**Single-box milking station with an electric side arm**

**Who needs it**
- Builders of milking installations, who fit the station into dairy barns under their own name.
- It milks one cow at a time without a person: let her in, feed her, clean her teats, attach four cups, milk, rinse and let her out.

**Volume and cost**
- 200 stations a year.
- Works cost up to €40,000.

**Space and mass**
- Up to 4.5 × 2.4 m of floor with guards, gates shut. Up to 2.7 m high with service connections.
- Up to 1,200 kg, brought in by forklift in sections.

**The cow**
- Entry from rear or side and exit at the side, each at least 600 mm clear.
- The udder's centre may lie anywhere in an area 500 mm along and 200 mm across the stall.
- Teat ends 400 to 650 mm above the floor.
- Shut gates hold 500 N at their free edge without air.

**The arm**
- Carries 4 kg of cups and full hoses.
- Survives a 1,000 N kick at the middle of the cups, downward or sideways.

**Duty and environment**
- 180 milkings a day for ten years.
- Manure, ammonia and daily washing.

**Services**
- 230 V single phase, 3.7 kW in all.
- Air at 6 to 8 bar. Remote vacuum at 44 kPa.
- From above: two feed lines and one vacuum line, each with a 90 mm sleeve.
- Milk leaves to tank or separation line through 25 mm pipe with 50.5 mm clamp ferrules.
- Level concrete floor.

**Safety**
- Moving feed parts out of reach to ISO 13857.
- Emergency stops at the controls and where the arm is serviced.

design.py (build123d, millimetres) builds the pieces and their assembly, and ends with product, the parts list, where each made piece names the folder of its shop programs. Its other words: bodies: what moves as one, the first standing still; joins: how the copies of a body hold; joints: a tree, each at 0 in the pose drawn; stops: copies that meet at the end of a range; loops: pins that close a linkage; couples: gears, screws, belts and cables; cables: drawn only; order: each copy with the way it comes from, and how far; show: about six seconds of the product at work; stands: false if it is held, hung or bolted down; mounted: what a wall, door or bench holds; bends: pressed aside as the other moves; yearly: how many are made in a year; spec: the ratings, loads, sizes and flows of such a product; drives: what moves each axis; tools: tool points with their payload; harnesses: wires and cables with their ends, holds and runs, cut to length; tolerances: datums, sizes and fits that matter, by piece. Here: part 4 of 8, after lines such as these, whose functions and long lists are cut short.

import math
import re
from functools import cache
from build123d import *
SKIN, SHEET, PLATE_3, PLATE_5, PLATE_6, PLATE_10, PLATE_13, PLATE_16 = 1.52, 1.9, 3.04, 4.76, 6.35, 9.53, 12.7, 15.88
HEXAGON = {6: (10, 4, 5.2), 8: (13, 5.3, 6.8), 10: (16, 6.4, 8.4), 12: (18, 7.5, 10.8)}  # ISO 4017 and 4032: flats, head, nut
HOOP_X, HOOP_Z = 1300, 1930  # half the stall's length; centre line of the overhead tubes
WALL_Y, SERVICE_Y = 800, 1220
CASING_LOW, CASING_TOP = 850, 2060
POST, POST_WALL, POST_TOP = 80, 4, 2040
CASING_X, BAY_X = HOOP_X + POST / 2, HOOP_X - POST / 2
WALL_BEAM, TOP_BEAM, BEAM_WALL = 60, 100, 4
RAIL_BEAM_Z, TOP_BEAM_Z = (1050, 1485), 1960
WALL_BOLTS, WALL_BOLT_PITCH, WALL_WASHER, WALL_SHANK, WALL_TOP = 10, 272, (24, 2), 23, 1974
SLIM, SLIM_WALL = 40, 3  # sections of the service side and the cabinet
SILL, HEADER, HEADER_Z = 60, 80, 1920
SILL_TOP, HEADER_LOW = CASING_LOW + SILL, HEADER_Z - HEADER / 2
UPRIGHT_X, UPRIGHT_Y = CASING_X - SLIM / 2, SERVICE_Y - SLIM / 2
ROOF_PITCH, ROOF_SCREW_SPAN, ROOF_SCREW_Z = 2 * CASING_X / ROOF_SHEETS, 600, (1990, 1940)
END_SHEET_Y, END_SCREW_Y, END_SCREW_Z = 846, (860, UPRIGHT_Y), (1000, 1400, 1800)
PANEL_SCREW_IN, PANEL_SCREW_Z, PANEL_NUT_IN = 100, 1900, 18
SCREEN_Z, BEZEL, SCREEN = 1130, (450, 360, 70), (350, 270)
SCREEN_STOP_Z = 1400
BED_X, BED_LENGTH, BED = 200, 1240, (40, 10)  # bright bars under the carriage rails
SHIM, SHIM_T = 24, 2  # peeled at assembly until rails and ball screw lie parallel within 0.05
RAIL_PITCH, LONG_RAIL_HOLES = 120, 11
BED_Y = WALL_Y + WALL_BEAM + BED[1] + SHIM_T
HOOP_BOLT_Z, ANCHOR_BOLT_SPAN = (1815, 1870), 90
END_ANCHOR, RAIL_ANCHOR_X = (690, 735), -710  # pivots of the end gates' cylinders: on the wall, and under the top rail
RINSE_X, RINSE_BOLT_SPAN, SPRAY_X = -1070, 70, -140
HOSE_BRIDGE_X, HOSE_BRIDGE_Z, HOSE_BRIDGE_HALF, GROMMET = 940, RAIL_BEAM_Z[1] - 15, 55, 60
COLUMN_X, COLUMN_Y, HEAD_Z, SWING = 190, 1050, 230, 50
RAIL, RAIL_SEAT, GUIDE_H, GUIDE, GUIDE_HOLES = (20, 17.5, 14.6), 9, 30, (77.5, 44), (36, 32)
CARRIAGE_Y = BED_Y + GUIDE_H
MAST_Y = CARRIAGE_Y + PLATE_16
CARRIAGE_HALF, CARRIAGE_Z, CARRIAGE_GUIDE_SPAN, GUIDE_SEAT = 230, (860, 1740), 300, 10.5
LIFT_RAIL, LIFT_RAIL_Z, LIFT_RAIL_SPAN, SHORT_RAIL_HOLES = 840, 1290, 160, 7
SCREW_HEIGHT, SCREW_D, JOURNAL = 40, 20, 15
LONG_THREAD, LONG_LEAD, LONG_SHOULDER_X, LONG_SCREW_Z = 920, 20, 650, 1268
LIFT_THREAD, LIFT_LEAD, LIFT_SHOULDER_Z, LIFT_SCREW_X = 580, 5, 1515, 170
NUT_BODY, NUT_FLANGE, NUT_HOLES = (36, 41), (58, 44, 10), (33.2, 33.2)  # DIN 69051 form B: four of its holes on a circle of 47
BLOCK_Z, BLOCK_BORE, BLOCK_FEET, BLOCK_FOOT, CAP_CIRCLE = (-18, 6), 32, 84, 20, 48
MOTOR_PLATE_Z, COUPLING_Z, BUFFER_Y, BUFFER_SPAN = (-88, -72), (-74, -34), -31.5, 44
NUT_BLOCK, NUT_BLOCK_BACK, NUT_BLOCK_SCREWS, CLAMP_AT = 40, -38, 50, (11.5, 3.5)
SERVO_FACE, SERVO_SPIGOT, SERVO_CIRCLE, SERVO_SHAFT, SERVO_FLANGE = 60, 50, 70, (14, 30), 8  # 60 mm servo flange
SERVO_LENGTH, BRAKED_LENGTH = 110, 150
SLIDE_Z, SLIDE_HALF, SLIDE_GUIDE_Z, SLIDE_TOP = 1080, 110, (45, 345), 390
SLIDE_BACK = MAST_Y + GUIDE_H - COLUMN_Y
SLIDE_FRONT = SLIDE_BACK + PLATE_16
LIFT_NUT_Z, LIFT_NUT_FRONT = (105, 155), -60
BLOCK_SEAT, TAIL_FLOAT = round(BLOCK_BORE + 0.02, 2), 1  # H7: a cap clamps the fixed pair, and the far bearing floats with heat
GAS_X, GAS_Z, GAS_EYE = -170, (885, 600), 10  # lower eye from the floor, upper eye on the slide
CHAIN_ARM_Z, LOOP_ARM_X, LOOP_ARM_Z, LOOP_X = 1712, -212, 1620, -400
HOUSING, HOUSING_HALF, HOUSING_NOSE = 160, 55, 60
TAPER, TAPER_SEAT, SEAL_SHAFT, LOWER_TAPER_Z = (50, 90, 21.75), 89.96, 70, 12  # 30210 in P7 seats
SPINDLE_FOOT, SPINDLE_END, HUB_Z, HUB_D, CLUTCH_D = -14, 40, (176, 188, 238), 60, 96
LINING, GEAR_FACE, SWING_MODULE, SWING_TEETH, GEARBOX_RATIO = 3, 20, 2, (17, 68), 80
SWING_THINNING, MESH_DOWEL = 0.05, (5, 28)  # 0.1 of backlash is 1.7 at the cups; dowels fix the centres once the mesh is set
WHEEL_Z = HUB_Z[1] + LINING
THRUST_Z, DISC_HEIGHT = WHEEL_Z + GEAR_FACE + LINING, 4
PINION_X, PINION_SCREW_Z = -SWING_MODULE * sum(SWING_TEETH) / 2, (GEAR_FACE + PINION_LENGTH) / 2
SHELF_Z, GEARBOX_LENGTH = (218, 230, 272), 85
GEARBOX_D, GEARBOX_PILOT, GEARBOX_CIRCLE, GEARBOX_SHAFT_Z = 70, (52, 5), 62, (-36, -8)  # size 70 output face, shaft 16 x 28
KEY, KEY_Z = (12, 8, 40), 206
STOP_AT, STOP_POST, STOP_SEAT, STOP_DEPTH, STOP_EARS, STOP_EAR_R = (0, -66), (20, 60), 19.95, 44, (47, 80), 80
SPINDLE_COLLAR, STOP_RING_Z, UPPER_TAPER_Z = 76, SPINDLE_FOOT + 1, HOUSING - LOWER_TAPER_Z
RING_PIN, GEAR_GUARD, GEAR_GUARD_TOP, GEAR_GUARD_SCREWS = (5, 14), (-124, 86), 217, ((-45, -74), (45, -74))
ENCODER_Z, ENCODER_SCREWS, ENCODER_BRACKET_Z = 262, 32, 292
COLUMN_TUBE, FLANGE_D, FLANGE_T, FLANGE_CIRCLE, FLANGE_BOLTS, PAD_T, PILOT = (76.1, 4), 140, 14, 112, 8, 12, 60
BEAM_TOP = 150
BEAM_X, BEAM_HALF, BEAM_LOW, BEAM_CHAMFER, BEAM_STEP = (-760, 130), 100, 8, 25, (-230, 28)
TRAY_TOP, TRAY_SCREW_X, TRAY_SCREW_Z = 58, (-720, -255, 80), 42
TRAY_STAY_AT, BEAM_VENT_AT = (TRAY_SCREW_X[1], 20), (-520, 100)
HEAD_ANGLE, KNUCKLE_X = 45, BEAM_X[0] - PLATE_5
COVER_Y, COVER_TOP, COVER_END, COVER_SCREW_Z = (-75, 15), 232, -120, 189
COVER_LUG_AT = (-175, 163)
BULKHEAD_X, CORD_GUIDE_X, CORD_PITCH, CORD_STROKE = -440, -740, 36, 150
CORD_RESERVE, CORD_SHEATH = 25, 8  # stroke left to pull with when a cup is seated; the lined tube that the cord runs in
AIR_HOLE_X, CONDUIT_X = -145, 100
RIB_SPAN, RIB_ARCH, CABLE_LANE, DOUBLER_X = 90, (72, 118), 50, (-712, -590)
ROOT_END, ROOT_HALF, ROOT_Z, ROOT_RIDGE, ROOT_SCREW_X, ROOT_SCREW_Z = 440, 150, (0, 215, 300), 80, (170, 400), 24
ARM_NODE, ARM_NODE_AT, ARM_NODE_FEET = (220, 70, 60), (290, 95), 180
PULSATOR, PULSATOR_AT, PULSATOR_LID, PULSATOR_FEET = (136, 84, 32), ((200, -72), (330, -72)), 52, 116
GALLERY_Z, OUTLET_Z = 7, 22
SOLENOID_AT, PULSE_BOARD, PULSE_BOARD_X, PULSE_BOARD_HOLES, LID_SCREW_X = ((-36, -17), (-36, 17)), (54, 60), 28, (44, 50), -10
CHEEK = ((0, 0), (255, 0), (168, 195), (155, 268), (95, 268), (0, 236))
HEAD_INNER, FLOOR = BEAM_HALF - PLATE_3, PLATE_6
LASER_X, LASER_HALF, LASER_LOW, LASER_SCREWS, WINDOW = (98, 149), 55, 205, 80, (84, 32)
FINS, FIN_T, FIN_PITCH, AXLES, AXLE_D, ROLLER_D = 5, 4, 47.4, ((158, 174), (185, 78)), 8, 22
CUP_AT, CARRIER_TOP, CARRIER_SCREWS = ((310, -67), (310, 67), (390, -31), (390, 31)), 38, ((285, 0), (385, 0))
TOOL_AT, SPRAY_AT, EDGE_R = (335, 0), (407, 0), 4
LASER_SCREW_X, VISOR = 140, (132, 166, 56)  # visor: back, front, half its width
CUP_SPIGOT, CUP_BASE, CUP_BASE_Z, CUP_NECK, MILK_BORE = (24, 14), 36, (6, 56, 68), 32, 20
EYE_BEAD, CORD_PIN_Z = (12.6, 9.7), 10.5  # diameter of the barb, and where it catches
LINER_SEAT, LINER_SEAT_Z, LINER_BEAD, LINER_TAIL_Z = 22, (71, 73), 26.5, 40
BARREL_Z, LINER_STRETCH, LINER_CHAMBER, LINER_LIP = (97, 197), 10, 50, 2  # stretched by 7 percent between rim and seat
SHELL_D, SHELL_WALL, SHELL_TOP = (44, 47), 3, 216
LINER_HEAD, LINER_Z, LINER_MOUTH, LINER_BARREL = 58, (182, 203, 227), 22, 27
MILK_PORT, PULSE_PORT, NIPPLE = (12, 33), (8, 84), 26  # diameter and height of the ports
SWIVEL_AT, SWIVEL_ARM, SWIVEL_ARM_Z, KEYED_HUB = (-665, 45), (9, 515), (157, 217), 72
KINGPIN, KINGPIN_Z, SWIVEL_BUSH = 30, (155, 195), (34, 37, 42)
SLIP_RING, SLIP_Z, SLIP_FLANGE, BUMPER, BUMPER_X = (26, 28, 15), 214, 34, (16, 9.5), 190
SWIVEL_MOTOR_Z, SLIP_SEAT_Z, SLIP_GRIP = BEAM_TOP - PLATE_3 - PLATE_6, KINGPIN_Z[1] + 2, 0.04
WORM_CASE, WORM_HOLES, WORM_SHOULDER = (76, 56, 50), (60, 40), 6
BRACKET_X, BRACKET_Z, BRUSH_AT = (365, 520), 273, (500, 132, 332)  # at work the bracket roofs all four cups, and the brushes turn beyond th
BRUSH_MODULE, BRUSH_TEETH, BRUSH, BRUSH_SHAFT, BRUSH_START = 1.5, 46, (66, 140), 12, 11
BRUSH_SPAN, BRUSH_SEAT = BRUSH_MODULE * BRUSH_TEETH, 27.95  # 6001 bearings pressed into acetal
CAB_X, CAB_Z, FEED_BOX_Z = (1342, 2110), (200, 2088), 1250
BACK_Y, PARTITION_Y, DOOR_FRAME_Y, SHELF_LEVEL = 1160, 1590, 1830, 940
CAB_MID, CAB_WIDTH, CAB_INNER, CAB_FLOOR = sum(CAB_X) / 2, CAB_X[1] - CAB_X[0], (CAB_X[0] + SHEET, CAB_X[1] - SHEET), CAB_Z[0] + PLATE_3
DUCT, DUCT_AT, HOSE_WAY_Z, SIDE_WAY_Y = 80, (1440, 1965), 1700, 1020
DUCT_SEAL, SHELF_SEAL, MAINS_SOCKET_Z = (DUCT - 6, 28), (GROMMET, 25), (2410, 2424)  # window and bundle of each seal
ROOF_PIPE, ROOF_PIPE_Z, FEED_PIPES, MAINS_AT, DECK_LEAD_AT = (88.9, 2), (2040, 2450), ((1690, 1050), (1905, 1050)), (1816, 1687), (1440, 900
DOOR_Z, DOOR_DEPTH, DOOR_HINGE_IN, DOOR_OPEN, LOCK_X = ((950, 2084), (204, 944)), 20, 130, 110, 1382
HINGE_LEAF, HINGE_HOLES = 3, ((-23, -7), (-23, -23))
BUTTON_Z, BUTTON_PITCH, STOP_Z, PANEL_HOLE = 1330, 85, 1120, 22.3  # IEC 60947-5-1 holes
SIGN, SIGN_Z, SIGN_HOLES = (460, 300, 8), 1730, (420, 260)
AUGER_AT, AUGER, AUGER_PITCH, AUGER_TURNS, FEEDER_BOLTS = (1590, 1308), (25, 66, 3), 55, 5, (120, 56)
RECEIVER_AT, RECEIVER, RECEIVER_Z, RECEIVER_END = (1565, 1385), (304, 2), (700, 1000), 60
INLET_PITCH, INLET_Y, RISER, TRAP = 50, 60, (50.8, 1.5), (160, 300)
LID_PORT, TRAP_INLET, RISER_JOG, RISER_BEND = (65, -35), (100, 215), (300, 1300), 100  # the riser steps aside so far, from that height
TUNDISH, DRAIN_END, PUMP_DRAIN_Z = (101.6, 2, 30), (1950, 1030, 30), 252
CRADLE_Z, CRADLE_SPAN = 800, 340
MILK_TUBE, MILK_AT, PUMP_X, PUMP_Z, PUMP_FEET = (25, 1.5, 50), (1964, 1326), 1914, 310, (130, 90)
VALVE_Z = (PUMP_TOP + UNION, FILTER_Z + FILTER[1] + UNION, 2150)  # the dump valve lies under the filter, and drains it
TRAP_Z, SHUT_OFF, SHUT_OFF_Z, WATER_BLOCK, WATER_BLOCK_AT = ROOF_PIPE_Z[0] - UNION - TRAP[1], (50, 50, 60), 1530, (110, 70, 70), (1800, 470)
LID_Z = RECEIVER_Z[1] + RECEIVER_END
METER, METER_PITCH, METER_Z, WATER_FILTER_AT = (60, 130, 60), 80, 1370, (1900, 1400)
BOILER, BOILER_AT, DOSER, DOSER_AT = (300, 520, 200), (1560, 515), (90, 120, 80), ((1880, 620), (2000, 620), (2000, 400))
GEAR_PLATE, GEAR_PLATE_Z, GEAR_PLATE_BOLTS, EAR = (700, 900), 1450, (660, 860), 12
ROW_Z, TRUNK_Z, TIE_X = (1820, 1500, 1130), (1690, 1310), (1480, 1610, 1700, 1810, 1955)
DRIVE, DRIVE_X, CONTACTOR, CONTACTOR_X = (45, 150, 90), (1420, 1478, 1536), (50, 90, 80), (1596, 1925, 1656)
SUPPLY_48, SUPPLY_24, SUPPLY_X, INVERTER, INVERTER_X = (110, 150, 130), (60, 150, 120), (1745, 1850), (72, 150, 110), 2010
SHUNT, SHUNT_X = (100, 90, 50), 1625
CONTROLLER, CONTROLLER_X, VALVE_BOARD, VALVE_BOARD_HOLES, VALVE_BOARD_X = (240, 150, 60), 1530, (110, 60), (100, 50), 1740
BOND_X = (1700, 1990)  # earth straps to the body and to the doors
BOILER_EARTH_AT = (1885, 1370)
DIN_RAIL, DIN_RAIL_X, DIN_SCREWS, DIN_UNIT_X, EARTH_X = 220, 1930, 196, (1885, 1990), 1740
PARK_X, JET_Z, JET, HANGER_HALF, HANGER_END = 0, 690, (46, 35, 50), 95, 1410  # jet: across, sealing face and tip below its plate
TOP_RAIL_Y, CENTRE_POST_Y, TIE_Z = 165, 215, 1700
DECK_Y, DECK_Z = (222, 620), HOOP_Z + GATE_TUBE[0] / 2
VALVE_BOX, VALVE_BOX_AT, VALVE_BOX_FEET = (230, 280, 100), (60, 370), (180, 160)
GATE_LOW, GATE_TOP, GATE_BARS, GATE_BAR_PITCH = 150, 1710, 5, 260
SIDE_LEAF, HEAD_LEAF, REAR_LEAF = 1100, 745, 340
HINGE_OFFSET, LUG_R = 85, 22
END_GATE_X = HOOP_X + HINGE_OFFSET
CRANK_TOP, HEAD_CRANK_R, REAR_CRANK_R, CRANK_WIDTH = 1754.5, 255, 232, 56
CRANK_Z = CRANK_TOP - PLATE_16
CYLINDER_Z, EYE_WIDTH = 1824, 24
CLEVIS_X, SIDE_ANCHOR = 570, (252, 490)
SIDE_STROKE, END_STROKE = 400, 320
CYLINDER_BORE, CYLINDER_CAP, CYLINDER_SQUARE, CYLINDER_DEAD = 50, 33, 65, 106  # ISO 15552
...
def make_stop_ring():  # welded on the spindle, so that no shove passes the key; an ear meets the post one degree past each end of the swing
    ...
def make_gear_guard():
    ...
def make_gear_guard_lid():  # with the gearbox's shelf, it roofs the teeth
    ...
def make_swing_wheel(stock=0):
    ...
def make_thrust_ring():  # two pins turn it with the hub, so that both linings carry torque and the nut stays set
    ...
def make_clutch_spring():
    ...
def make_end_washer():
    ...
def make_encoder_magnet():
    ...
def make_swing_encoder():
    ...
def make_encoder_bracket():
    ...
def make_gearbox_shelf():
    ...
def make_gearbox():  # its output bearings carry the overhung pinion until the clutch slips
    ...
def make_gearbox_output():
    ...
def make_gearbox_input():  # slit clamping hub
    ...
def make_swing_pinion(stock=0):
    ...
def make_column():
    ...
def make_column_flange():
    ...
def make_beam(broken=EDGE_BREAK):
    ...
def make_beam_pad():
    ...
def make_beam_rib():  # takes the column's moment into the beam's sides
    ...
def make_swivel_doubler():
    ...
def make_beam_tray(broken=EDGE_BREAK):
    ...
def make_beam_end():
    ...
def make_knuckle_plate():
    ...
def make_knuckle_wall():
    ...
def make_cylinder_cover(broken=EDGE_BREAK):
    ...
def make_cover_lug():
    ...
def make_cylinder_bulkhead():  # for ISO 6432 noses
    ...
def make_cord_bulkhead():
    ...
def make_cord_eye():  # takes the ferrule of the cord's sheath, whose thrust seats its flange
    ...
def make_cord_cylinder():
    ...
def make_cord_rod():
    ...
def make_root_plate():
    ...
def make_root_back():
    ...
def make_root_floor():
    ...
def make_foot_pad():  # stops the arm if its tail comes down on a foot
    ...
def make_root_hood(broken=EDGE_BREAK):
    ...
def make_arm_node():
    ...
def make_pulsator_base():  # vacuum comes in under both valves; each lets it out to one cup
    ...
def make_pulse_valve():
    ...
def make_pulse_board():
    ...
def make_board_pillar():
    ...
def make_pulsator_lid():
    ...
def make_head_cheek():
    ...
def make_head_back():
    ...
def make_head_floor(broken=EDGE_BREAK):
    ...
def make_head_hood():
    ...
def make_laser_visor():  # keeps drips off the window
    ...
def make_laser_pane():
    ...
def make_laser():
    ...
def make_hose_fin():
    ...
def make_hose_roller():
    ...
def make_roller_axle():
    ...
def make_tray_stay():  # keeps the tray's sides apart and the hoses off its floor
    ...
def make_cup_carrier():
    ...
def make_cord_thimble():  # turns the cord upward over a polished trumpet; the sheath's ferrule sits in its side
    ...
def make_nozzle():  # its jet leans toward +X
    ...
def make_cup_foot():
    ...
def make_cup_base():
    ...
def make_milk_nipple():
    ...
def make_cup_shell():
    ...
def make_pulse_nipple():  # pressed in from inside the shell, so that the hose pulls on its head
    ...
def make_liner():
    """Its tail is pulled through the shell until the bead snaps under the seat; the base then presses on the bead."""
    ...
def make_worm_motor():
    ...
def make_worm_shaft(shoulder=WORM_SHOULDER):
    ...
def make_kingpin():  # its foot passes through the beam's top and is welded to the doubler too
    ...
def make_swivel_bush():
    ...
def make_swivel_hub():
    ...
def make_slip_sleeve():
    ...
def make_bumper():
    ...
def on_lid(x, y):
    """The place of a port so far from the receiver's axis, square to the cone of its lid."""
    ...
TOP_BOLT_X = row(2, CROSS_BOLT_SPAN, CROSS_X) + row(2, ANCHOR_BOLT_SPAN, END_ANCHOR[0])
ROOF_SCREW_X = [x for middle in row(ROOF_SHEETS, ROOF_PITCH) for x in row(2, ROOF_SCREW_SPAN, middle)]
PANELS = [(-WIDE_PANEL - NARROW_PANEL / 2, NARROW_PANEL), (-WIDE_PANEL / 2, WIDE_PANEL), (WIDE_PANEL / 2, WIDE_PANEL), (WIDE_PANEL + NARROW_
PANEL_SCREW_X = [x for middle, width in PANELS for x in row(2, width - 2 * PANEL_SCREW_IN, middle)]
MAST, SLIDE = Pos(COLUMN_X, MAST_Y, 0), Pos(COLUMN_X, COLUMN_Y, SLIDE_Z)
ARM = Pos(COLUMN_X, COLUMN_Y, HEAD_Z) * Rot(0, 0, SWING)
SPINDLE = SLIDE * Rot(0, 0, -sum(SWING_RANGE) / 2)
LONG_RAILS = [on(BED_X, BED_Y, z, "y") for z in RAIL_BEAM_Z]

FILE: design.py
CARRIAGE_GUIDES = [on(x, BED_Y, z, "y") for z in RAIL_BEAM_Z for x in row(2, CARRIAGE_GUIDE_SPAN, COLUMN_X)]
LIFT_RAILS = [MAST * on(x, 0, LIFT_RAIL_Z, "y", "z") for x in row(2, LIFT_RAIL_SPAN)]
LIFT_GUIDES = [MAST * on(x, 0, SLIDE_Z + z, "y", "z") for x, z in grid(row(2, LIFT_RAIL_SPAN), SLIDE_GUIDE_Z)]
SCREWS = [on(LONG_SHOULDER_X, CARRIAGE_Y - SCREW_HEIGHT, LONG_SCREW_Z, "-x", "z"), MAST * on(LIFT_SCREW_X, SCREW_HEIGHT, LIFT_SHOULDER_Z, "-z", "-x")]
BEARING_BLOCKS = [at * end for at, length in zip(SCREWS, (LONG_THREAD, LIFT_THREAD)) for end in (Location(), on(0, 0, length - TAIL_FLOAT, "-z", "-x"))]
SHIMS = ([at * Pos(x, 0, -SHIM_T) for at in LONG_RAILS for x in row(LONG_RAIL_HOLES, RAIL_PITCH)]
         + [at * on(x, -SCREW_HEIGHT - SHIM_T, sum(span) / 2, "y", "-z") for at, span in zip((*BEARING_BLOCKS[:2], SCREWS[0]), (BLOCK_Z, BLOCK_Z, MOTOR_PLATE_Z)) for x in row(2, BLOCK_FEET)])
BALL_NUTS = [on(COLUMN_X + NUT_BLOCK / 2, CARRIAGE_Y - SCREW_HEIGHT, LONG_SCREW_Z, "-x", "z"), MAST * Pos(LIFT_SCREW_X, SCREW_HEIGHT, SLIDE_Z + LIFT_NUT_Z[0])]
GEARBOX = SLIDE * Pos(PINION_X, 0, SHELF_Z[1])
SERVOS = [*[at * Pos(0, 0, MOTOR_PLATE_Z[0]) for at in SCREWS], GEARBOX * on(0, 0, GEARBOX_LENGTH, "-z")]
TAPERS = [SLIDE * Pos(0, 0, LOWER_TAPER_Z), SLIDE * on(0, 0, UPPER_TAPER_Z, "-z")]
CHAIN_ARM_HOLES, LOOP_ARM_HOLES = grid(row(2, 40), [CHAIN_ARM_Z]), grid([LOOP_ARM_X], row(2, 34, LOOP_ARM_Z))
HOUSING_HOLES, SHELF_HOLES = grid(row(2, 80), row(3, 50, HOUSING / 2)), four(30, 20, (PINION_X, 252))
HOUSING_DOWELS, SHELF_DOWELS = list(zip(row(2, 80), row(2, 50, HOUSING / 2))), grid([PINION_X], row(2, 28, 250))
LIFT_NUT_HOLES, ENCODER_BRACKET_HOLES = four(26, 30, (86, sum(LIFT_NUT_Z) / 2)), grid(row(2, 32), [ENCODER_BRACKET_Z])
LONG_GUIDE, SHORT_GUIDE = (f"size 20 profile rail, hard-chromed, {length} long, holes at 120, with two sealed carriages of 17.8 kN" for length in (BED_LENGTH, LIFT_RAIL))
LONG_SCREW, SHORT_SCREW = (f"ball screw 20 x {lead}, hard-chromed, with nut and wipers, thread {length} long, 11 kN" for lead, length in ((LONG_LEAD, LONG_THREAD), (LIFT_LEAD, LIFT_THREAD)))
PLAIN_SERVO = "servo motor 48 V 400 W, 1.27 N m, 3000 rpm, absolute encoder"
BRAKED_SERVO = PLAIN_SERVO + ", 24 V spring brake"
PLANETARY, THRUST_PAIR = f"planetary gearbox size 70, {GEARBOX_RATIO}:1, 44 N m, output on taper rollers for 3200 N radial", "angular contact ball bearing pair 7002 DB, 15 x 32 x 18"
GAS_SPRING, TAPER_BEARING = "long gas spring 10/22 with eyes, stroke 500, 650 N", "tapered roller bearing 30210, greased"

# Arm
SIDES = ((-1, "-y"), (1, "y"))
KNUCKLE = ARM * Pos(KNUCKLE_X, BEAM_HALF, 0) * Rot(0, 0, -90 - HEAD_ANGLE / 2)
HEAD_ON_ARM = Pos(KNUCKLE_X, BEAM_HALF, 0) * Rot(0, 0, 180 - HEAD_ANGLE) * Pos(0, BEAM_HALF, 0)
HEAD = ARM * HEAD_ON_ARM
HOSE_WINDOW = rect(-78, 78, 28, 130, 18)
WINDOW_AT = Pos(CHEEK[3][0], 0, CHEEK[3][1]) * Rot(0, math.degrees(math.atan2(CHEEK[3][1] - CHEEK[2][1], CHEEK[2][0] - CHEEK[3][0])), 0) * Pos(27, 0, 0)
CUPS = [HEAD * Pos(x, y, CARRIER_TOP) for x, y in CUP_AT]
SHELL_PARTING = ((0, LINER_SEAT_Z[1] - 1), (CUP_NECK + 2, LINER_SEAT_Z[1] - 1), (SHELL_D[0] - 3, LINER_SEAT_Z[1] + 6), (SHELL_D[1] - 3, SHELL_TOP))
LINER_PARTING = (*[(d, z + LINER_STRETCH) for d, z in ((0, LINER_TAIL_Z), (17, LINER_TAIL_Z), (20, LINER_SEAT_Z[1]), (25, BARREL_Z[0]))],
                 (25, BARREL_Z[1]), (39, SHELL_TOP - 4), (39, SHELL_TOP + 1), (LINER_HEAD - 5, SHELL_TOP + 1), (LINER_HEAD - 3, LINER_Z[1]))
CORD_LINES = four(CORD_PITCH, CORD_PITCH, (sum(COVER_Y) / 2, COVER_SCREW_Z))
CORD_CYLINDERS = [ARM * on(BULKHEAD_X, y, z, "-x") * Rot(0, 0, turn) for (y, z), turn in zip(CORD_LINES, (135, -135, 45, -45))]
COVER_SCREWS = grid((BULKHEAD_X - PLATE_10 / 2, CORD_GUIDE_X - PLATE_10 / 2), [COVER_SCREW_Z]) + [COVER_LUG_AT]
PULSATORS = [ARM * Pos(x, y, PLATE_3) * Rot(0, 0, -90) for x, y in PULSATOR_AT]
PULSE_PILLARS = [at * Pos(x, y, PULSATOR[2]) for at in PULSATORS for x, y in four(*PULSE_BOARD_HOLES, (PULSE_BOARD_X, 0))]
ROOT_FEET = [(x, y + dy) for x, y in PULSATOR_AT for dy in row(2, PULSATOR_FEET)] + grid(row(2, ARM_NODE_FEET, ARM_NODE_AT[0]), ARM_NODE_AT[1:])
NODE, WORM_PLUG = ARM * Pos(*ARM_NODE_AT, PLATE_3), (WORM_CASE[0] / 2 + 105, 0, -27)
SWIVEL = ARM * Pos(*SWIVEL_AT, 0)
SWIVEL_MOTOR, WORM_TIP = SWIVEL * Pos(0, 0, SWIVEL_MOTOR_Z), WORM_SHOULDER + KEYED_HUB - 1
BRUSH_LEAD_AT = (SWIVEL_AT[0] - 65, SWIVEL_AT[1] - 8)
GEARCASE, GEARCASE_LOW = SWIVEL * on(*BRUSH_AT, "x"), BRACKET_Z + PLATE_5 - BRUSH_AT[2]
BRUSH_AXES, GEARCASE_SCREWS, GEARCASE_FEET = grid(row(2, BRUSH_SPAN), [0]), grid(row(2, 142), (-43, 35)), grid(row(2, 120), [-12])
BRUSHES = [GEARCASE * Pos(x, y, 0) * Rot(0, 0, k * 180 / BRUSH_TEETH) for k, (x, y) in enumerate(BRUSH_AXES)]
CORD_CYLINDER = f"ISO 6432 double-acting air cylinder 20 x {CORD_STROKE + CORD_RESERVE} with cord eye, pulls 158 N at 6 bar"
WORM_MOTOR, SEALED_MOTOR = "worm gear motor 24 V 40 W, 10 N m, 20 rpm, with encoder", "sealed gear motor 24 V 55 W, 0.8 N m, 500 rpm"
SWIVEL_WORM = WORM_MOTOR + " and extended shaft shoulder"

# End cabinet
CAB_LEGS, CAB_BOLTS = grid(row(2, CAB_WIDTH - 60, CAB_MID), (BACK_Y + 30, DOOR_FRAME_Y - 30)), grid(END_SCREW_Y, END_SCREW_Z[:1]) + grid(END_SCREW_Y[1:], END_SCREW_Z[1:])
SERVICES_AT, WATER_WAY = (2040, PARTITION_Y - 80), (1760, 330)
FEEDER = on(AUGER_AT[0], BACK_Y + SHEET + PLATE_3, AUGER_AT[1], "-y", "z")
RECEIVER_LID, INLETS = on(*RECEIVER_AT, LID_Z, "-z"), [on_lid(x, INLET_Y) for x in row(4, INLET_PITCH)]
METERS = [on(x, PARTITION_Y, METER_Z, "-y") for x in row(4, METER_PITCH, RECEIVER_AT[0])]
WATER_FILTER, MILK_VALVES = on(WATER_FILTER_AT[0], PARTITION_Y, WATER_FILTER_AT[1], "-y"), [Pos(*MILK_AT, z) for z in VALVE_Z]
PUMP_BOLTS, CRADLE_HOLES = four(*PUMP_FEET, (PUMP_X, MILK_AT[1] + 140)), four(CRADLE_SPAN, 44, (0, 52))
CRADLE_SCREWS = [on(RECEIVER_AT[0] + x, PARTITION_Y - PLATE_3, CRADLE_Z + z, "-y") for x, z in CRADLE_HOLES]
DOSERS = [facing(x, z, PARTITION_Y + PLATE_3) for x, z in DOSER_AT]
WET_TIE_MOUNTS = [on(x, PARTITION_Y, z, "-y", "z") for x, z in ((1800, 1070), (2010, 1850))]
SHUT_OFFS, PROBE = [at * Pos(0, SHUT_OFF_Z - METER_Z, 0) for at in METERS], on_lid(0, -INLET_Y)
WATER_VALVES = facing(*WATER_BLOCK_AT, PARTITION_Y + PLATE_3)
LID_PORTS, PUMP_DRAIN = [on_lid(s * LID_PORT[0], LID_PORT[1]) for s in BOTH], on(PUMP_X, MILK_AT[1] - 25, PUMP_DRAIN_Z, "-y")

WET_EARS = ears(METER, *METERS) + ears(SHUT_OFF, *SHUT_OFFS) + [WATER_FILTER * Pos(x, 37, 2) for x in row(2, 80)] + [at * Pos(22, 0, 2) for at in WET_TIE_MOUNTS]
LOW_EARS = ears(BOILER, facing(*BOILER_AT, PARTITION_Y + PLATE_3)) + ears(DOSER, *DOSERS) + ears(WATER_BLOCK, WATER_VALVES)
WET_HOLES, LOW_HOLES = ([spot(at)[::2] for at in places] for places in (WET_EARS + CRADLE_SCREWS, LOW_EARS))
GEAR_PLATE_HOLES = four(*GEAR_PLATE_BOLTS, (CAB_MID, GEAR_PLATE_Z))
DRIVES, CONTACTORS, SUPPLIES = ([facing(x, ROW_Z[1]) for x in xs] for xs in (DRIVE_X, CONTACTOR_X, SUPPLY_X))
INVERTER_AT, CONTROLLER_AT, VALVE_BOARD_AT = facing(INVERTER_X, ROW_Z[1]), facing(CONTROLLER_X, ROW_Z[2]), facing(VALVE_BOARD_X, ROW_Z[2])
SHUNT_AT = facing(SHUNT_X, ROW_Z[0])
EARTHS = [facing(EARTH_X, ROW_Z[0] + rise) for rise in (0, 40)] + [facing(BOND_X[0], SHELF_LEVEL + 110), facing(*BOILER_EARTH_AT)]  # terminals, supply, body, boiler
DIN_RAILS, RAIL_UNITS = [facing(DIN_RAIL_X, z) for z in ROW_Z[::2]], [facing(x, z) for z in ROW_Z[::2] for x in DIN_UNIT_X]
TIE_MOUNTS = [facing(x, z) for z in TRUNK_Z for x in TIE_X] + [facing(1815, 1200) * Rot(0, 0, 90)]
VALVE_PILLARS = [VALVE_BOARD_AT * Pos(x, y, 0) for x, y in four(*VALVE_BOARD_HOLES)]
GEAR_EARS = (ears(DRIVE, *DRIVES, *SUPPLIES, INVERTER_AT, CONTROLLER_AT) + ears(CONTACTOR, *CONTACTORS) + ears(SHUNT, SHUNT_AT)
             + [at * Pos(x, 0, 1) for at in DIN_RAILS for x in row(2, DIN_SCREWS)] + [at * Pos(22, 0, 2) for at in TIE_MOUNTS])
DOOR_Y = DOOR_FRAME_Y + 1 + DOOR_DEPTH
DOORS, DOOR_FITTING_Z = [on(CAB_MID, DOOR_Y, sum(span) / 2, "-y") for span in DOOR_Z], [z for low, top in DOOR_Z for z in (low + DOOR_HINGE_IN, top - DOOR_HINGE_IN)]
DOOR_HINGES, LOCKS = [Pos(CAB_X[1] + 8, DOOR_FRAME_Y + 0.5, z) for z in DOOR_FITTING_Z], [facing(LOCK_X, z, DOOR_Y) for z in DOOR_FITTING_Z]
EARTH_STUDS = [*[Pos(x, 1740, SHELF_LEVEL + PLATE_3) for x in BOND_X], on(BOND_X[1], 1740, SHELF_LEVEL, "-z"), *[on(BOND_X[1], DOOR_Y - SKIN, SHELF_LEVEL + rise, "-y") for rise in (210, -210)]]
HINGE_SCREWS = [at * on(-8, y, z, "x") for at in DOOR_HINGES for y, z in HINGE_HOLES]
BUTTONS = [*[facing(x, BUTTON_Z, DOOR_Y) for x in row(3, BUTTON_PITCH, CAB_MID)[::-1]], facing(CAB_MID, STOP_Z, DOOR_Y)]
SIGN_AT = facing(CAB_MID, SIGN_Z, DOOR_Y + GAS_EYE)
DOOR_HINGE, QUARTER_TURN = "stainless door hinge 14 x 60 with a screw-on leaf and a stop at 110 degrees", "quarter-turn cabinet latch 22 mm, cam 34"

# Cup rinse
JETS = [spot(Pos(PARK_X, COLUMN_Y, 0) * HEAD_ON_ARM, u, v)[:2] for u, v in CUP_AT]
RINSE_BOLTS = grid(row(2, RINSE_BOLT_SPAN, RINSE_X), [CASING_LOW + SILL / 2])
SCREEN_AT = on(PANELS[2][0], SERVICE_Y + SKIN + BEZEL[2], SCREEN_Z, "-y")
STOPS = [BUTTONS[3], facing(PANELS[2][0], SCREEN_STOP_Z, SERVICE_Y + SKIN)]

# Gates and their cylinders
EXIT_GATE, ENTRY_GATE = on(HINGE_OFFSET, 0, 0), on(-HINGE_OFFSET, 0, 0, "z", "-x")
OUTER_LEAF, WALL_LEAF, HEAD_GATE = on(-END_GATE_X, 0, 0, "z", "y"), on(-END_GATE_X, HEAD_LEAF, 0, "z", "-y"), on(END_GATE_X, HEAD_LEAF, 0, "z", "-y")
GATES = (EXIT_GATE, ENTRY_GATE, OUTER_LEAF, WALL_LEAF, HEAD_GATE)
VALVES = Pos(*VALVE_BOX_AT, DECK_Z + PLATE_3)
GATE_BAR_Z = row(GATE_BARS, GATE_BAR_PITCH, (GATE_LOW + GATE_TOP) / 2)
TAIL_PINS = [[s * x, y, 0] for s, (x, y) in ((1, SIDE_ANCHOR), (-1, SIDE_ANCHOR), (-1, END_ANCHOR), (1, END_ANCHOR))] + [[RAIL_ANCHOR_X, TOP_RAIL_Y, 0]]
ROD_PINS = [spot(EXIT_GATE, CLEVIS_X), spot(ENTRY_GATE, CLEVIS_X), crank_pin(WALL_LEAF, TAIL_PINS[2], REAR_CRANK_R, -1),
            crank_pin(HEAD_GATE, TAIL_PINS[3], HEAD_CRANK_R, 1), crank_pin(OUTER_LEAF, TAIL_PINS[4], REAR_CRANK_R, 1)]
CRANKS = [aimed(spot(gate), pin, CRANK_Z) for gate, pin in zip((WALL_LEAF, HEAD_GATE, OUTER_LEAF), ROD_PINS[2:])]
CRANK_POSTS = [Pos(*pin[:2], CRANK_TOP) for pin in ROD_PINS[2:4] + TAIL_PINS[2:4] + ROD_PINS[4:]]
CYLINDERS = [aimed(tail, rod, CYLINDER_Z) for tail, rod in zip(TAIL_PINS, ROD_PINS)]
GATE_SWITCHES = [at * Pos(GATE_SWITCH_X, 0, (CYLINDER_SQUARE - 5) / 2) for at in CYLINDERS]
SIDE_CYLINDER, END_CYLINDER = (f"ISO air cylinder 50 x {stroke} with PTFE-bushed rear eye and rod eye, 1178 N at 6 bar, rear end lock of 2000 N" for stroke in (SIDE_STROKE, END_STROKE))

# Cable holds
TIE_LUGS = [*[on(DUCT_AT[0], y, DUCT_AT[1] - DUCT / 2 + 2, "z", "y") for y in (PARTITION_Y - 20, BACK_Y + 22)], Pos(UPRIGHT_X, SIDE_WAY_Y, HEADER_LOW - SILL / 2 + SLIM / 2),
            *[Pos(x, CHAIN_Y, CHAIN_Z[0]) for x in (870, 550)],
            *[on(1880, DOOR_Y - SKIN, z, "-y", "z") for z in (1700, 1260)],
            SWIVEL * Pos(70, 0, SWIVEL_ARM_Z[1]), *[ARM * on(x, CABLE_LANE, BEAM_TOP - PLATE_3, "-z") for x in (-200, 105)]]
CHAIN_ENDS = [Pos(x, CHAIN_Y, z) for x, z in zip((BED_X, COLUMN_X + CHAIN_ARM_X), CHAIN_Z)]
GLANDS = [Pos(*DECK_LEAD_AT, CAB_Z[1] + SHEET), ARM * Pos(CONDUIT_X, 0, BEAM_TOP), ARM * Pos(*BRUSH_LEAD_AT, BEAM_TOP), Pos(*MAINS_AT, MAINS_SOCKET_Z[1])]

if __name__ == "__main__":
    assembly = Compound(children=[
        *[Pos(s * HOOP_X, WALL_Y + POST / 2, 0) * make_main_post() for s in BOTH],  # Main post
        *[Pos(s * HOOP_X, WALL_Y + POST / 2, 0) * make_main_foot() for s in BOTH],  # Main foot
        *[Pos(0, WALL_Y + WALL_BEAM / 2, z) * make_rail_beam() for z in RAIL_BEAM_Z],  # Rail beam
        Pos(0, WALL_Y + WALL_BEAM / 2, CASING_LOW + WALL_BEAM / 2) * make_low_beam(),  # Low beam-1
        Pos(0, WALL_Y + WALL_BEAM / 2, TOP_BEAM_Z) * make_top_beam(),  # Top beam-1
        *[on(BED_X, WALL_Y + WALL_BEAM, z, "y") * make_rail_bed() for z in RAIL_BEAM_Z],  # Rail bed
        *[Pos(s * UPRIGHT_X, WALL_Y + POST, z) * make_outrigger() for s in BOTH for z in (SILL_TOP + SILL / 2, HEADER_LOW - SILL / 2)],  # Outrigger
        *[on(s * UPRIGHT_X, UPRIGHT_Y, 0, "z", way) * make_upright() for s, way in ((-1, "-x"), (1, "x"))],  # Upright
        Pos(0, UPRIGHT_Y, CASING_LOW + SILL / 2) * make_sill(),  # Sill-1
        Pos(0, UPRIGHT_Y, HEADER_Z) * make_header(),  # Header-1
        Pos(HOSE_BRIDGE_X, 0, HOSE_BRIDGE_Z) * make_hose_bridge(),  # Hose bridge-1
        *[on(x, WALL_Y, z, "-y") * make_rivet_nut(8) for x, z in grid(row(WALL_BOLTS, WALL_BOLT_PITCH), RAIL_BEAM_Z) + [(s * x, HOOP_Z) for s in BOTH for x in TOP_BOLT_X]],  # Wall nut
        on(SPRAY_X, UPRIGHT_Y, CASING_LOW, "-z") * make_rivet_nut(8),  # Wall nut-29
        *[on(x, WALL_Y, ROOF_SCREW_Z[0], "-y") * make_rivet_nut(6) for x in ROOF_SCREW_X],  # Cover nut
        *[on(x, SERVICE_Y, z, "y") * make_rivet_nut(6) for x, z in grid(ROOF_SCREW_X, ROOF_SCREW_Z[1:]) + grid(PANEL_SCREW_X, [PANEL_SCREW_Z]) + RINSE_BOLTS],  # Cover nut
        *[on(-CASING_X, y, z, "-x") * make_rivet_nut(6) for y, z in grid(END_SCREW_Y, END_SCREW_Z)],  # Cover nut
        *[on(CASING_X, y, z, "x") * make_rivet_nut(6) for y, z in CAB_BOLTS],  # Cover nut
        *[on(s * HOOP_X, WALL_Y, z, "-y") * make_rivet_nut(10) for s in BOTH for z in HOOP_BOLT_Z],  # Hoop nut
        *[CHAIN_ENDS[0] * Pos(x, 0, 0) * make_rivet_nut(5) for x in CHAIN_SCREWS],  # Chain nut
        *[at * make_shim() for at in SHIMS],  # Shim
        *[at * make_rail(BED_LENGTH, LONG_RAIL_HOLES) for at in LONG_RAILS],  # Carriage rail
        *[at * make_guide() for at in CARRIAGE_GUIDES],  # Carriage guide
        *[at * make_rail(LIFT_RAIL, SHORT_RAIL_HOLES) for at in LIFT_RAILS],  # Lift rail
        *[at * make_guide() for at in LIFT_GUIDES],  # Lift guide
        *[at * Pos(x, 0, RAIL_SEAT) * make_cap_screw(5, 16) for at in LONG_RAILS for x in row(LONG_RAIL_HOLES, RAIL_PITCH)],  # Rail screw
        *[at * Pos(x, 0, RAIL_SEAT) * make_cap_screw(5, 16) for at in LIFT_RAILS for x in row(SHORT_RAIL_HOLES, RAIL_PITCH)],  # Rail screw
        *[at * Pos(x, y, GUIDE_H + GUIDE_SEAT) * make_cap_screw(5, 16) for at in CARRIAGE_GUIDES + LIFT_GUIDES for x, y in four(*GUIDE_HOLES)],  # Guide screw
        *[Pos(x, CARRIAGE_Y - 2 * SCREW_HEIGHT - SHIM_T, 0) * make_screw_base() for x in (LONG_SHOULDER_X, LONG_SHOULDER_X - LONG_THREAD + TAIL_FLOAT + sum(BLOCK_Z))],  # Screw base
        SCREWS[0] * make_ball_screw(LONG_THREAD),  # Carriage screw-1
        BALL_NUTS[0] * make_ball_nut(),  # Carriage nut-1
        SCREWS[1] * make_ball_screw(LIFT_THREAD),  # Lift screw-1
        BALL_NUTS[1] * make_ball_nut(),  # Lift nut-1
        *[at * on(x, y, -NUT_FLANGE[2], "-z") * make_cap_screw(6, 20) for at in BALL_NUTS for x, y in four(*NUT_HOLES)],  # Nut screw
        *[at * make_bearing_block() for at in BEARING_BLOCKS],  # Bearing block
        *[at * make_motor_plate() for at in SCREWS],  # Motor plate
        *[at * on(x, BLOCK_FOOT - SCREW_HEIGHT, sum(BLOCK_Z) / 2, "y") * make_cap_screw(6, 30) for at in BEARING_BLOCKS for x in row(2, BLOCK_FEET)],  # Block screw
        *[at * on(x, BLOCK_FOOT - SCREW_HEIGHT, sum(MOTOR_PLATE_Z) / 2, "y") * make_cap_screw(6, 30) for at in SCREWS for x in row(2, BLOCK_FEET)],  # Block screw
        *[at * Pos(0, 0, BLOCK_Z[0]) * make_plain_ring(JOURNAL, 20.4, 18) for at in SCREWS],  # Thrust inner
        *[at * Pos(0, 0, BLOCK_Z[0]) * make_plain_ring(21, BLOCK_BORE, 18) for at in SCREWS],  # Thrust outer
        *[at * Pos(0, 0, -9 - TAIL_FLOAT) * make_plain_ring(JOURNAL, 20.4, 9) for at in BEARING_BLOCKS[1::2]],  # Tail inner
        *[at * Pos(0, 0, -9 - TAIL_FLOAT) * make_plain_ring(21, BLOCK_BORE, 9) for at in BEARING_BLOCKS[1::2]],  # Tail outer
        *[at * on(0, 0, BLOCK_Z[0], "-z") * make_bearing_cap() for at in SCREWS],  # Bearing cap
        *[at * on(x, y, BLOCK_Z[0] - PLATE_3, "-z") * make_cap_screw(4, 12) for at in SCREWS for x, y in ring(CAP_CIRCLE, 4, 45)],  # Cap screw
        *[at * on(0, 0, BLOCK_Z[0], "-z") * make_lock_nut(JOURNAL, 25, 9) for at in SCREWS],  # Screw lock nut
        *[at * make_coupling() for at in SCREWS],  # Coupling
        *[at * on(*CLAMP_AT, z, "y") * make_cap_screw(4, 12) for at in SCREWS for z in (COUPLING_Z[0] + 6, COUPLING_Z[1] - 6)],  # Clamp screw
        GEARBOX * on(*CLAMP_AT, GEARBOX_LENGTH - 14, "y") * make_cap_screw(4, 12),  # Clamp screw-5
        *[at * Pos(x, BUFFER_Y, BLOCK_Z[1]) * make_buffer() for at in BEARING_BLOCKS for x in row(2, BUFFER_SPAN)],  # Buffer
        *[at * make_servo(SERVO_LENGTH) for at in SERVOS[::2]],  # Servo
        *[at * make_servo_shaft() for at in SERVOS[::2]],  # Servo shaft
        SERVOS[1] * make_servo(BRAKED_LENGTH),  # Lift servo-1
        SERVOS[1] * make_servo_shaft(),  # Lift servo shaft-1
        *[at * on(x, y, -SERVO_FLANGE, "-z") * make_cap_screw(5, 20) for at in SERVOS for x, y in ring(SERVO_CIRCLE, 4, 45)],  # Servo screw
        Pos(COLUMN_X, CARRIAGE_Y, 0) * make_carriage_plate(),  # Carriage plate-1
        BALL_NUTS[0] * make_nut_block(),  # Nut block-1
        *[on(COLUMN_X, MAST_Y, z, "y") * make_cap_screw(8, 30) for z in row(2, NUT_BLOCK_SCREWS, LONG_SCREW_Z)],  # Nut block screw
        MAST * make_chain_arm(),  # Chain arm-1
        *[CHAIN_ENDS[1] * on(x, 0, -PLATE_3, "-z") * make_clinch_nut(5) for x in CHAIN_SCREWS],  # Chain arm nut
        MAST * make_loop_arm(),  # Loop arm-1
        *[MAST * on(x, PLATE_3, z, "y") * make_cap_screw(6, 16) for x, z in CHAIN_ARM_HOLES + LOOP_ARM_HOLES],  # Arm screw
        SLIDE * make_lift_plate(),  # Lift plate-1
        SLIDE * make_lift_nut_block(),  # Lift nut block-1
        *[SLIDE * on(x, LIFT_NUT_FRONT, z, "y") * make_cap_screw(8, 40) for x, z in LIFT_NUT_HOLES],  # Lift nut screw
        on(COLUMN_X + GAS_X, MAST_Y + GUIDE_H / 2, SLIDE_Z + GAS_Z[1], "-z") * make_gas_spring(),  # Gas spring-1
        on(COLUMN_X + GAS_X, MAST_Y + GUIDE_H / 2, GAS_Z[0]) * make_gas_spring_rod(),  # Gas spring rod-1
        on(COLUMN_X + GAS_X, MAST_Y, GAS_Z[0], "y") * make_spacer(),  # Spacer-1
        SLIDE * on(GAS_X, SLIDE_BACK, GAS_Z[1], "-y") * make_spacer(),  # Spacer-2
        *[on(x, PARTITION_Y + PLATE_3, z, "y") * make_spacer() for x, z in GEAR_PLATE_HOLES],  # Spacer
        *[SIGN_AT * Pos(x, y, -GAS_EYE) * make_spacer() for x, y in four(*SIGN_HOLES)],  # Spacer
        on(COLUMN_X + GAS_X, MAST_Y + 2 * GAS_EYE, GAS_Z[0], "y") * make_cap_screw(8, 35),  # Lower eye screw-1
        SLIDE * on(GAS_X, SLIDE_FRONT, GAS_Z[1], "y") * make_cap_screw(8, 45),  # Upper eye screw-1
        SLIDE * on(GAS_X, SLIDE_BACK - 2 * GAS_EYE, GAS_Z[1], "-y") * make_nut(8),  # Eye nut-1
        SLIDE * make_swing_housing(),  # Swing housing-1
        *[SLIDE * on(x, SLIDE_BACK, z, "-y") * make_cap_screw(8, 30) for x, z in HOUSING_HOLES],  # Housing screw
        *[at * make_taper_cup() for at in TAPERS],  # Taper cup
        *[at * make_taper_cone() for at in TAPERS],  # Taper cone
        *[at * make_lip_seal(SEAL_SHAFT, TAPER[1], 10) for at in (SLIDE, SLIDE * on(0, 0, HOUSING, "-z"))],  # Spindle seal
        SPINDLE * make_seal_sleeve(),  # Seal sleeve-1
        SPINDLE * make_spindle(),  # Spindle-1
        SPINDLE * Pos(0, SPINDLE_END / 2 - 5, KEY_Z) * make_spindle_key(),  # Spindle key-1
        SPINDLE * Pos(0, 0, HOUSING + 1) * make_lock_nut(TAPER[0], 70, 14),  # Spindle nut-1
        SPINDLE * Rot(0, 0, 90) * make_clutch_hub(),  # Clutch hub-1
        *[SPINDLE * on(s * (SPINDLE_END / 2 + 0.2), 0, THRUST_Z + PLATE_6 / 2, way) * make_dowel(*RING_PIN) for s, way in ((-1, "-x"), (1, "x"))],  # Ring pin
        SLIDE * on(*STOP_AT, STOP_DEPTH, "-z") * make_dowel(*STOP_POST),  # Stop post-1
        SPINDLE * Pos(0, 0, STOP_RING_Z) * make_stop_ring(),  # Stop ring-1
        SLIDE * make_gear_guard(),  # Gear guard-1
        SLIDE * Pos(0, 0, GEAR_GUARD_TOP) * make_gear_guard_lid(),  # Gear guard lid-1
        *[SLIDE * Pos(x, y, HOUSING + SKIN) * make_cap_screw(6, 12) for x, y in GEAR_GUARD_SCREWS],  # Gear guard screw
        *[SPINDLE * Pos(0, 0, z) * make_plain_ring(HUB_D + 1, CLUTCH_D, LINING) for z in (HUB_Z[1], WHEEL_Z + GEAR_FACE)],  # Lining
        SLIDE * Pos(0, 0, WHEEL_Z) * Rot(0, 0, 180 / SWING_TEETH[1]) * make_swing_wheel(),  # Swing wheel-1
        SPINDLE * Pos(0, 0, THRUST_Z) * make_thrust_ring(),  # Thrust ring-1
        SPINDLE * Pos(0, 0, THRUST_Z + PLATE_6) * make_clutch_spring(),  # Clutch spring-1
        SPINDLE * Pos(0, 0, THRUST_Z + PLATE_6 + DISC_HEIGHT) * make_lock_nut(HUB_D, 80, 14),  # Clutch nut-1
        SPINDLE * Pos(0, 0, HUB_Z[2]) * make_end_washer(),  # End washer-1
        SPINDLE * Pos(0, 0, HUB_Z[2] + PLATE_5) * make_hex_bolt(10, 25),  # Spindle bolt-1
        SPINDLE * Pos(0, 0, HUB_Z[2] + PLATE_5 + HEXAGON[10][1]) * make_encoder_magnet(),  # Encoder magnet-1
        SLIDE * Pos(0, 0, ENCODER_Z + PLATE_3) * make_swing_encoder(),  # Swing encoder-1
        *[SLIDE * on(x, 0, ENCODER_Z, "-z") * make_cap_screw(4, 10) for x in row(2, ENCODER_SCREWS)],  # Encoder screw
        SLIDE * make_encoder_bracket(),  # Encoder bracket-1
        *[SLIDE * on(x, SLIDE_FRONT + PLATE_3, z, "y") * make_cap_screw(6, 16) for x, z in ENCODER_BRACKET_HOLES],  # Bracket screw
        SLIDE * make_gearbox_shelf(),  # Gearbox shelf-1
        *[SLIDE * on(x, SLIDE_BACK, z, "-y") * make_cap_screw(6, 30) for x, z in SHELF_HOLES],  # Shelf screw
        *[SLIDE * on(x, SLIDE_BACK, z, "y") * make_dowel(*MESH_DOWEL) for x, z in HOUSING_DOWELS + SHELF_DOWELS],  # Mesh dowel
        GEARBOX * make_gearbox(),  # Gearbox-1
        GEARBOX * make_gearbox_output(),  # Gearbox output-1
        GEARBOX * make_gearbox_input(),  # Gearbox input-1
        *[SLIDE * on(x, y, SHELF_Z[0], "-z") * make_cap_screw(5, 20) for x, y in ring(GEARBOX_CIRCLE, 4, 45, (PINION_X, 0))],  # Gearbox screw
        SLIDE * Pos(PINION_X, 0, WHEEL_Z) * make_swing_pinion(),  # Swing pinion-1
        SLIDE * on(PINION_X, 13.99, WHEEL_Z + PINION_SCREW_Z, "y") * make_set_screw(5, 6),  # Pinion screw-1
        ARM * Pos(0, 0, BEAM_TOP + PAD_T + FLANGE_T) * make_column(),  # Column-1
        ARM * Pos(0, 0, BEAM_TOP + PAD_T) * make_column_flange(),  # Column flange-1
        *[ARM * Pos(x, y, BEAM_TOP + PAD_T + FLANGE_T) * make_hex_bolt(8, 25) for x, y in ring(FLANGE_CIRCLE, FLANGE_BOLTS)],  # Flange screw
        ARM * make_beam(),  # Beam-1
        ARM * Pos(0, 0, BEAM_TOP) * make_beam_pad(),  # Beam pad-1
        *[ARM * Pos(x, 0, 0) * make_beam_rib() for x in row(2, RIB_SPAN)],  # Beam rib
        ARM * Pos(0, 0, SWIVEL_MOTOR_Z) * make_swivel_doubler(),  # Swivel doubler-1
        ARM * make_beam_tray(),  # Beam tray-1
        *[ARM * on(x, s * (HEAD_INNER - SHEET), TRAY_SCREW_Z, way) * make_clinch_nut(5) for s, way in ((-1, "y"), (1, "-y")) for x in TRAY_SCREW_X],  # Tray nut
        *[ARM * on(x, s * BEAM_HALF, TRAY_SCREW_Z, way) * make_button_screw(5, 10) for s, way in SIDES for x in TRAY_SCREW_X],  # Tray screw
        ARM * on(TRAY_STAY_AT[0], 0, TRAY_STAY_AT[1], "y") * make_tray_stay(),  # Tray stay-1
        *[ARM * on(TRAY_STAY_AT[0], s * HEAD_INNER, TRAY_STAY_AT[1], way) * make_button_screw(4, 10) for s, way in SIDES],  # Stay screw
        ARM * Pos(KNUCKLE_X, 0, 0) * make_beam_end(),  # Beam end-1
        *[KNUCKLE * Pos(0, 0, z) * make_knuckle_plate() for z in (BEAM_LOW, BEAM_TOP - PLATE_3)],  # Knuckle plate
        KNUCKLE * Pos(polar(2 * BEAM_HALF, HEAD_ANGLE / 2)[0], 0, 0) * make_knuckle_wall(),  # Knuckle wall-1
        ARM * make_cylinder_cover(),  # Cylinder cover-1
        *[ARM * on(x, y, z, way) * make_cap_screw(4, 8) for y, way in zip(COVER_Y, ("-y", "y")) for x, z in COVER_SCREWS],  # Cover screw
        *[ARM * Pos(0, y, 0) * make_cover_lug() for y in (COVER_Y[0] + SKIN, COVER_Y[1] - SKIN - PLATE_5)],  # Cover lug
        ARM * Pos(BULKHEAD_X, 0, 0) * make_cylinder_bulkhead(),  # Cylinder bulkhead-1
        ARM * Pos(CORD_GUIDE_X, 0, 0) * make_cord_bulkhead(),  # Cord bulkhead-1
        *[ARM * on(CORD_GUIDE_X - PLATE_10, y, z, "x") * make_cord_eye() for y, z in CORD_LINES],  # Cord eye
        *[at * make_cord_cylinder() for at in CORD_CYLINDERS],  # Cord cylinder
        *[at * make_cord_rod() for at in CORD_CYLINDERS],  # Cord rod
        *[at * Pos(0, 0, PLATE_10) * make_thin_nut(22, 27, 8) for at in CORD_CYLINDERS],  # Cylinder nut
        ARM * Pos(BEAM_X[1], 0, 0) * make_root_plate(),  # Root plate-1
        ARM * Pos(ROOT_END, 0, 0) * make_root_back(),  # Root back-1
        ARM * make_root_floor(),  # Root floor-1
        ARM * make_foot_pad(),  # Foot pad-1
        ARM * make_root_hood(),  # Root hood-1

        *[ARM * on(x, s * ROOT_HALF, ROOT_SCREW_Z, way) * make_button_screw(5, 8) for s, way in SIDES for x in ROOT_SCREW_X],  # Hood screw
        *[ARM * on(x, -s * (ROOT_HALF - SKIN - PLATE_3), ROOT_SCREW_Z, way) * make_clinch_nut(5) for s, way in SIDES for x in ROOT_SCREW_X],  # Hood nut
        *[ARM * on(x, y, 0, "-z") * make_button_screw(5, 16) for x, y in ROOT_FEET],  # Root screw
        NODE * make_arm_node(),  # Arm node-1
        *[at * make_pulsator_base() for at in PULSATORS],  # Pulsator base
        *[at * on(-PULSATOR[0] / 2, y, OUTLET_Z, "-x") * make_hose_stem(8, 16) for at in PULSATORS for _, y in SOLENOID_AT],  # Pulse stem
        *[at * on(SOLENOID_AT[0][0], PULSATOR[1] / 2, GALLERY_Z, "y") * make_hose_stem(8, 16) for at in PULSATORS],  # Pulse stem
        *[at * Pos(x, y, PULSATOR[2]) * make_pulse_valve() for at in PULSATORS for x, y in SOLENOID_AT],  # Pulse valve
        *[at * Pos(PULSE_BOARD_X, 0, PULSATOR[2] + 6) * make_pulse_board() for at in PULSATORS],  # Pulse board
        *[at * make_board_pillar() for at in PULSE_PILLARS + VALVE_PILLARS],  # Board pillar
        *[at * Pos(0, 0, 7.6) * make_cap_screw(3, 6) for at in PULSE_PILLARS + VALVE_PILLARS],  # Board screw
        *[at * Pos(0, 0, PULSATOR[2]) * make_pulsator_lid() for at in PULSATORS],  # Pulsator lid
        *[at * Pos(LID_SCREW_X, 0, PULSATOR[2] + 2.5) * make_cap_screw(4, 16) for at in PULSATORS],  # Lid screw
        *[HEAD * Pos(0, y, 0) * make_head_cheek() for y in (-BEAM_HALF, HEAD_INNER)],  # Head cheek
        HEAD * make_head_back(),  # Head back-1
        HEAD * make_head_floor(),  # Head floor-1
        HEAD * make_head_hood(),  # Head hood-1
        HEAD * WINDOW_AT * Pos(0, 0, -SHEET - 3) * make_laser_pane(),  # Laser pane-1
        HEAD * make_laser(),  # Laser-1
        HEAD * Pos(0, 0, CHEEK[3][1]) * make_laser_visor(),  # Laser visor-1
        *[HEAD * Pos(LASER_SCREW_X, y, CHEEK[3][1] + SKIN) * make_button_screw(4, 10) for y in row(2, LASER_SCREWS)],  # Laser screw
        *[HEAD * Pos(0, y, 0) * make_hose_fin() for y in row(FINS, FIN_PITCH)],  # Hose fin
        *[HEAD * on(x, y, z, "y") * make_hose_roller() for y in row(FINS - 1, FIN_PITCH) for x, z in AXLES],  # Hose roller
        *[HEAD * on(x, 0, z, "y") * make_roller_axle() for x, z in AXLES],  # Roller axle
        *[HEAD * on(x, s * BEAM_HALF, z, way) * make_button_screw(4, 10) for s, way in SIDES for x, z in AXLES],  # Axle screw
        HEAD * make_cup_carrier(),  # Cup carrier-1
        *[HEAD * Pos(x, y, 0) * make_cord_thimble() for x, y in CUP_AT],  # Cord thimble
        *[HEAD * on(x, y, 0, "-z") * make_button_screw(6, 20) for x, y in CARRIER_SCREWS],  # Carrier screw
        HEAD * Pos(*SPRAY_AT, CARRIER_TOP) * make_nozzle(),  # Teat nozzle-1
        *[at * make_cup_foot() for at in CUPS],  # Cup foot
        *[at * on(0, -16, CORD_PIN_Z, "y") * make_dowel(3, 32) for at in CUPS],  # Cord pin
        *[at * make_cup_base() for at in CUPS],  # Cup base
        *[at * on(-12, 0, MILK_PORT[1], "-x") * make_milk_nipple() for at in CUPS],  # Milk nipple
        *[at * make_milk_nipple() for at in INLETS],  # Milk nipple
        *[at * make_cup_shell() for at in CUPS],  # Cup shell
        *[at * on(SHELL_WALL - SHELL_D[0] / 2 + 1, 0, PULSE_PORT[1], "-x") * make_pulse_nipple() for at in CUPS],  # Pulse nipple
        *[at * make_liner() for at in CUPS],  # Liner
        SWIVEL_MOTOR * make_worm_motor(),  # Swivel motor-1
        SWIVEL_MOTOR * make_worm_shaft(SLIP_SEAT_Z - SWIVEL_MOTOR_Z),  # Swivel shaft-1
        *[SWIVEL * Pos(x, y, BEAM_TOP) * make_button_screw(5, 16) for x, y in four(*WORM_HOLES)],  # Swivel motor screw
        SWIVEL * make_kingpin(),  # Kingpin-1
        SWIVEL * Pos(0, 0, KINGPIN_Z[0]) * make_swivel_bush(),  # Swivel bush-1
        SWIVEL * make_swivel_hub(),  # Swivel hub-1
        SWIVEL * on(0, 0, SLIP_Z, "-z") * make_plain_ring(*SLIP_RING),  # Tolerance ring-1
        SWIVEL * make_slip_sleeve(),  # Slip sleeve-1
        *[SWIVEL * on(BUMPER_X, s * SLIM / 2, sum(SWIVEL_ARM_Z) / 2, way) * make_bumper() for s, way in SIDES],  # Swivel bumper
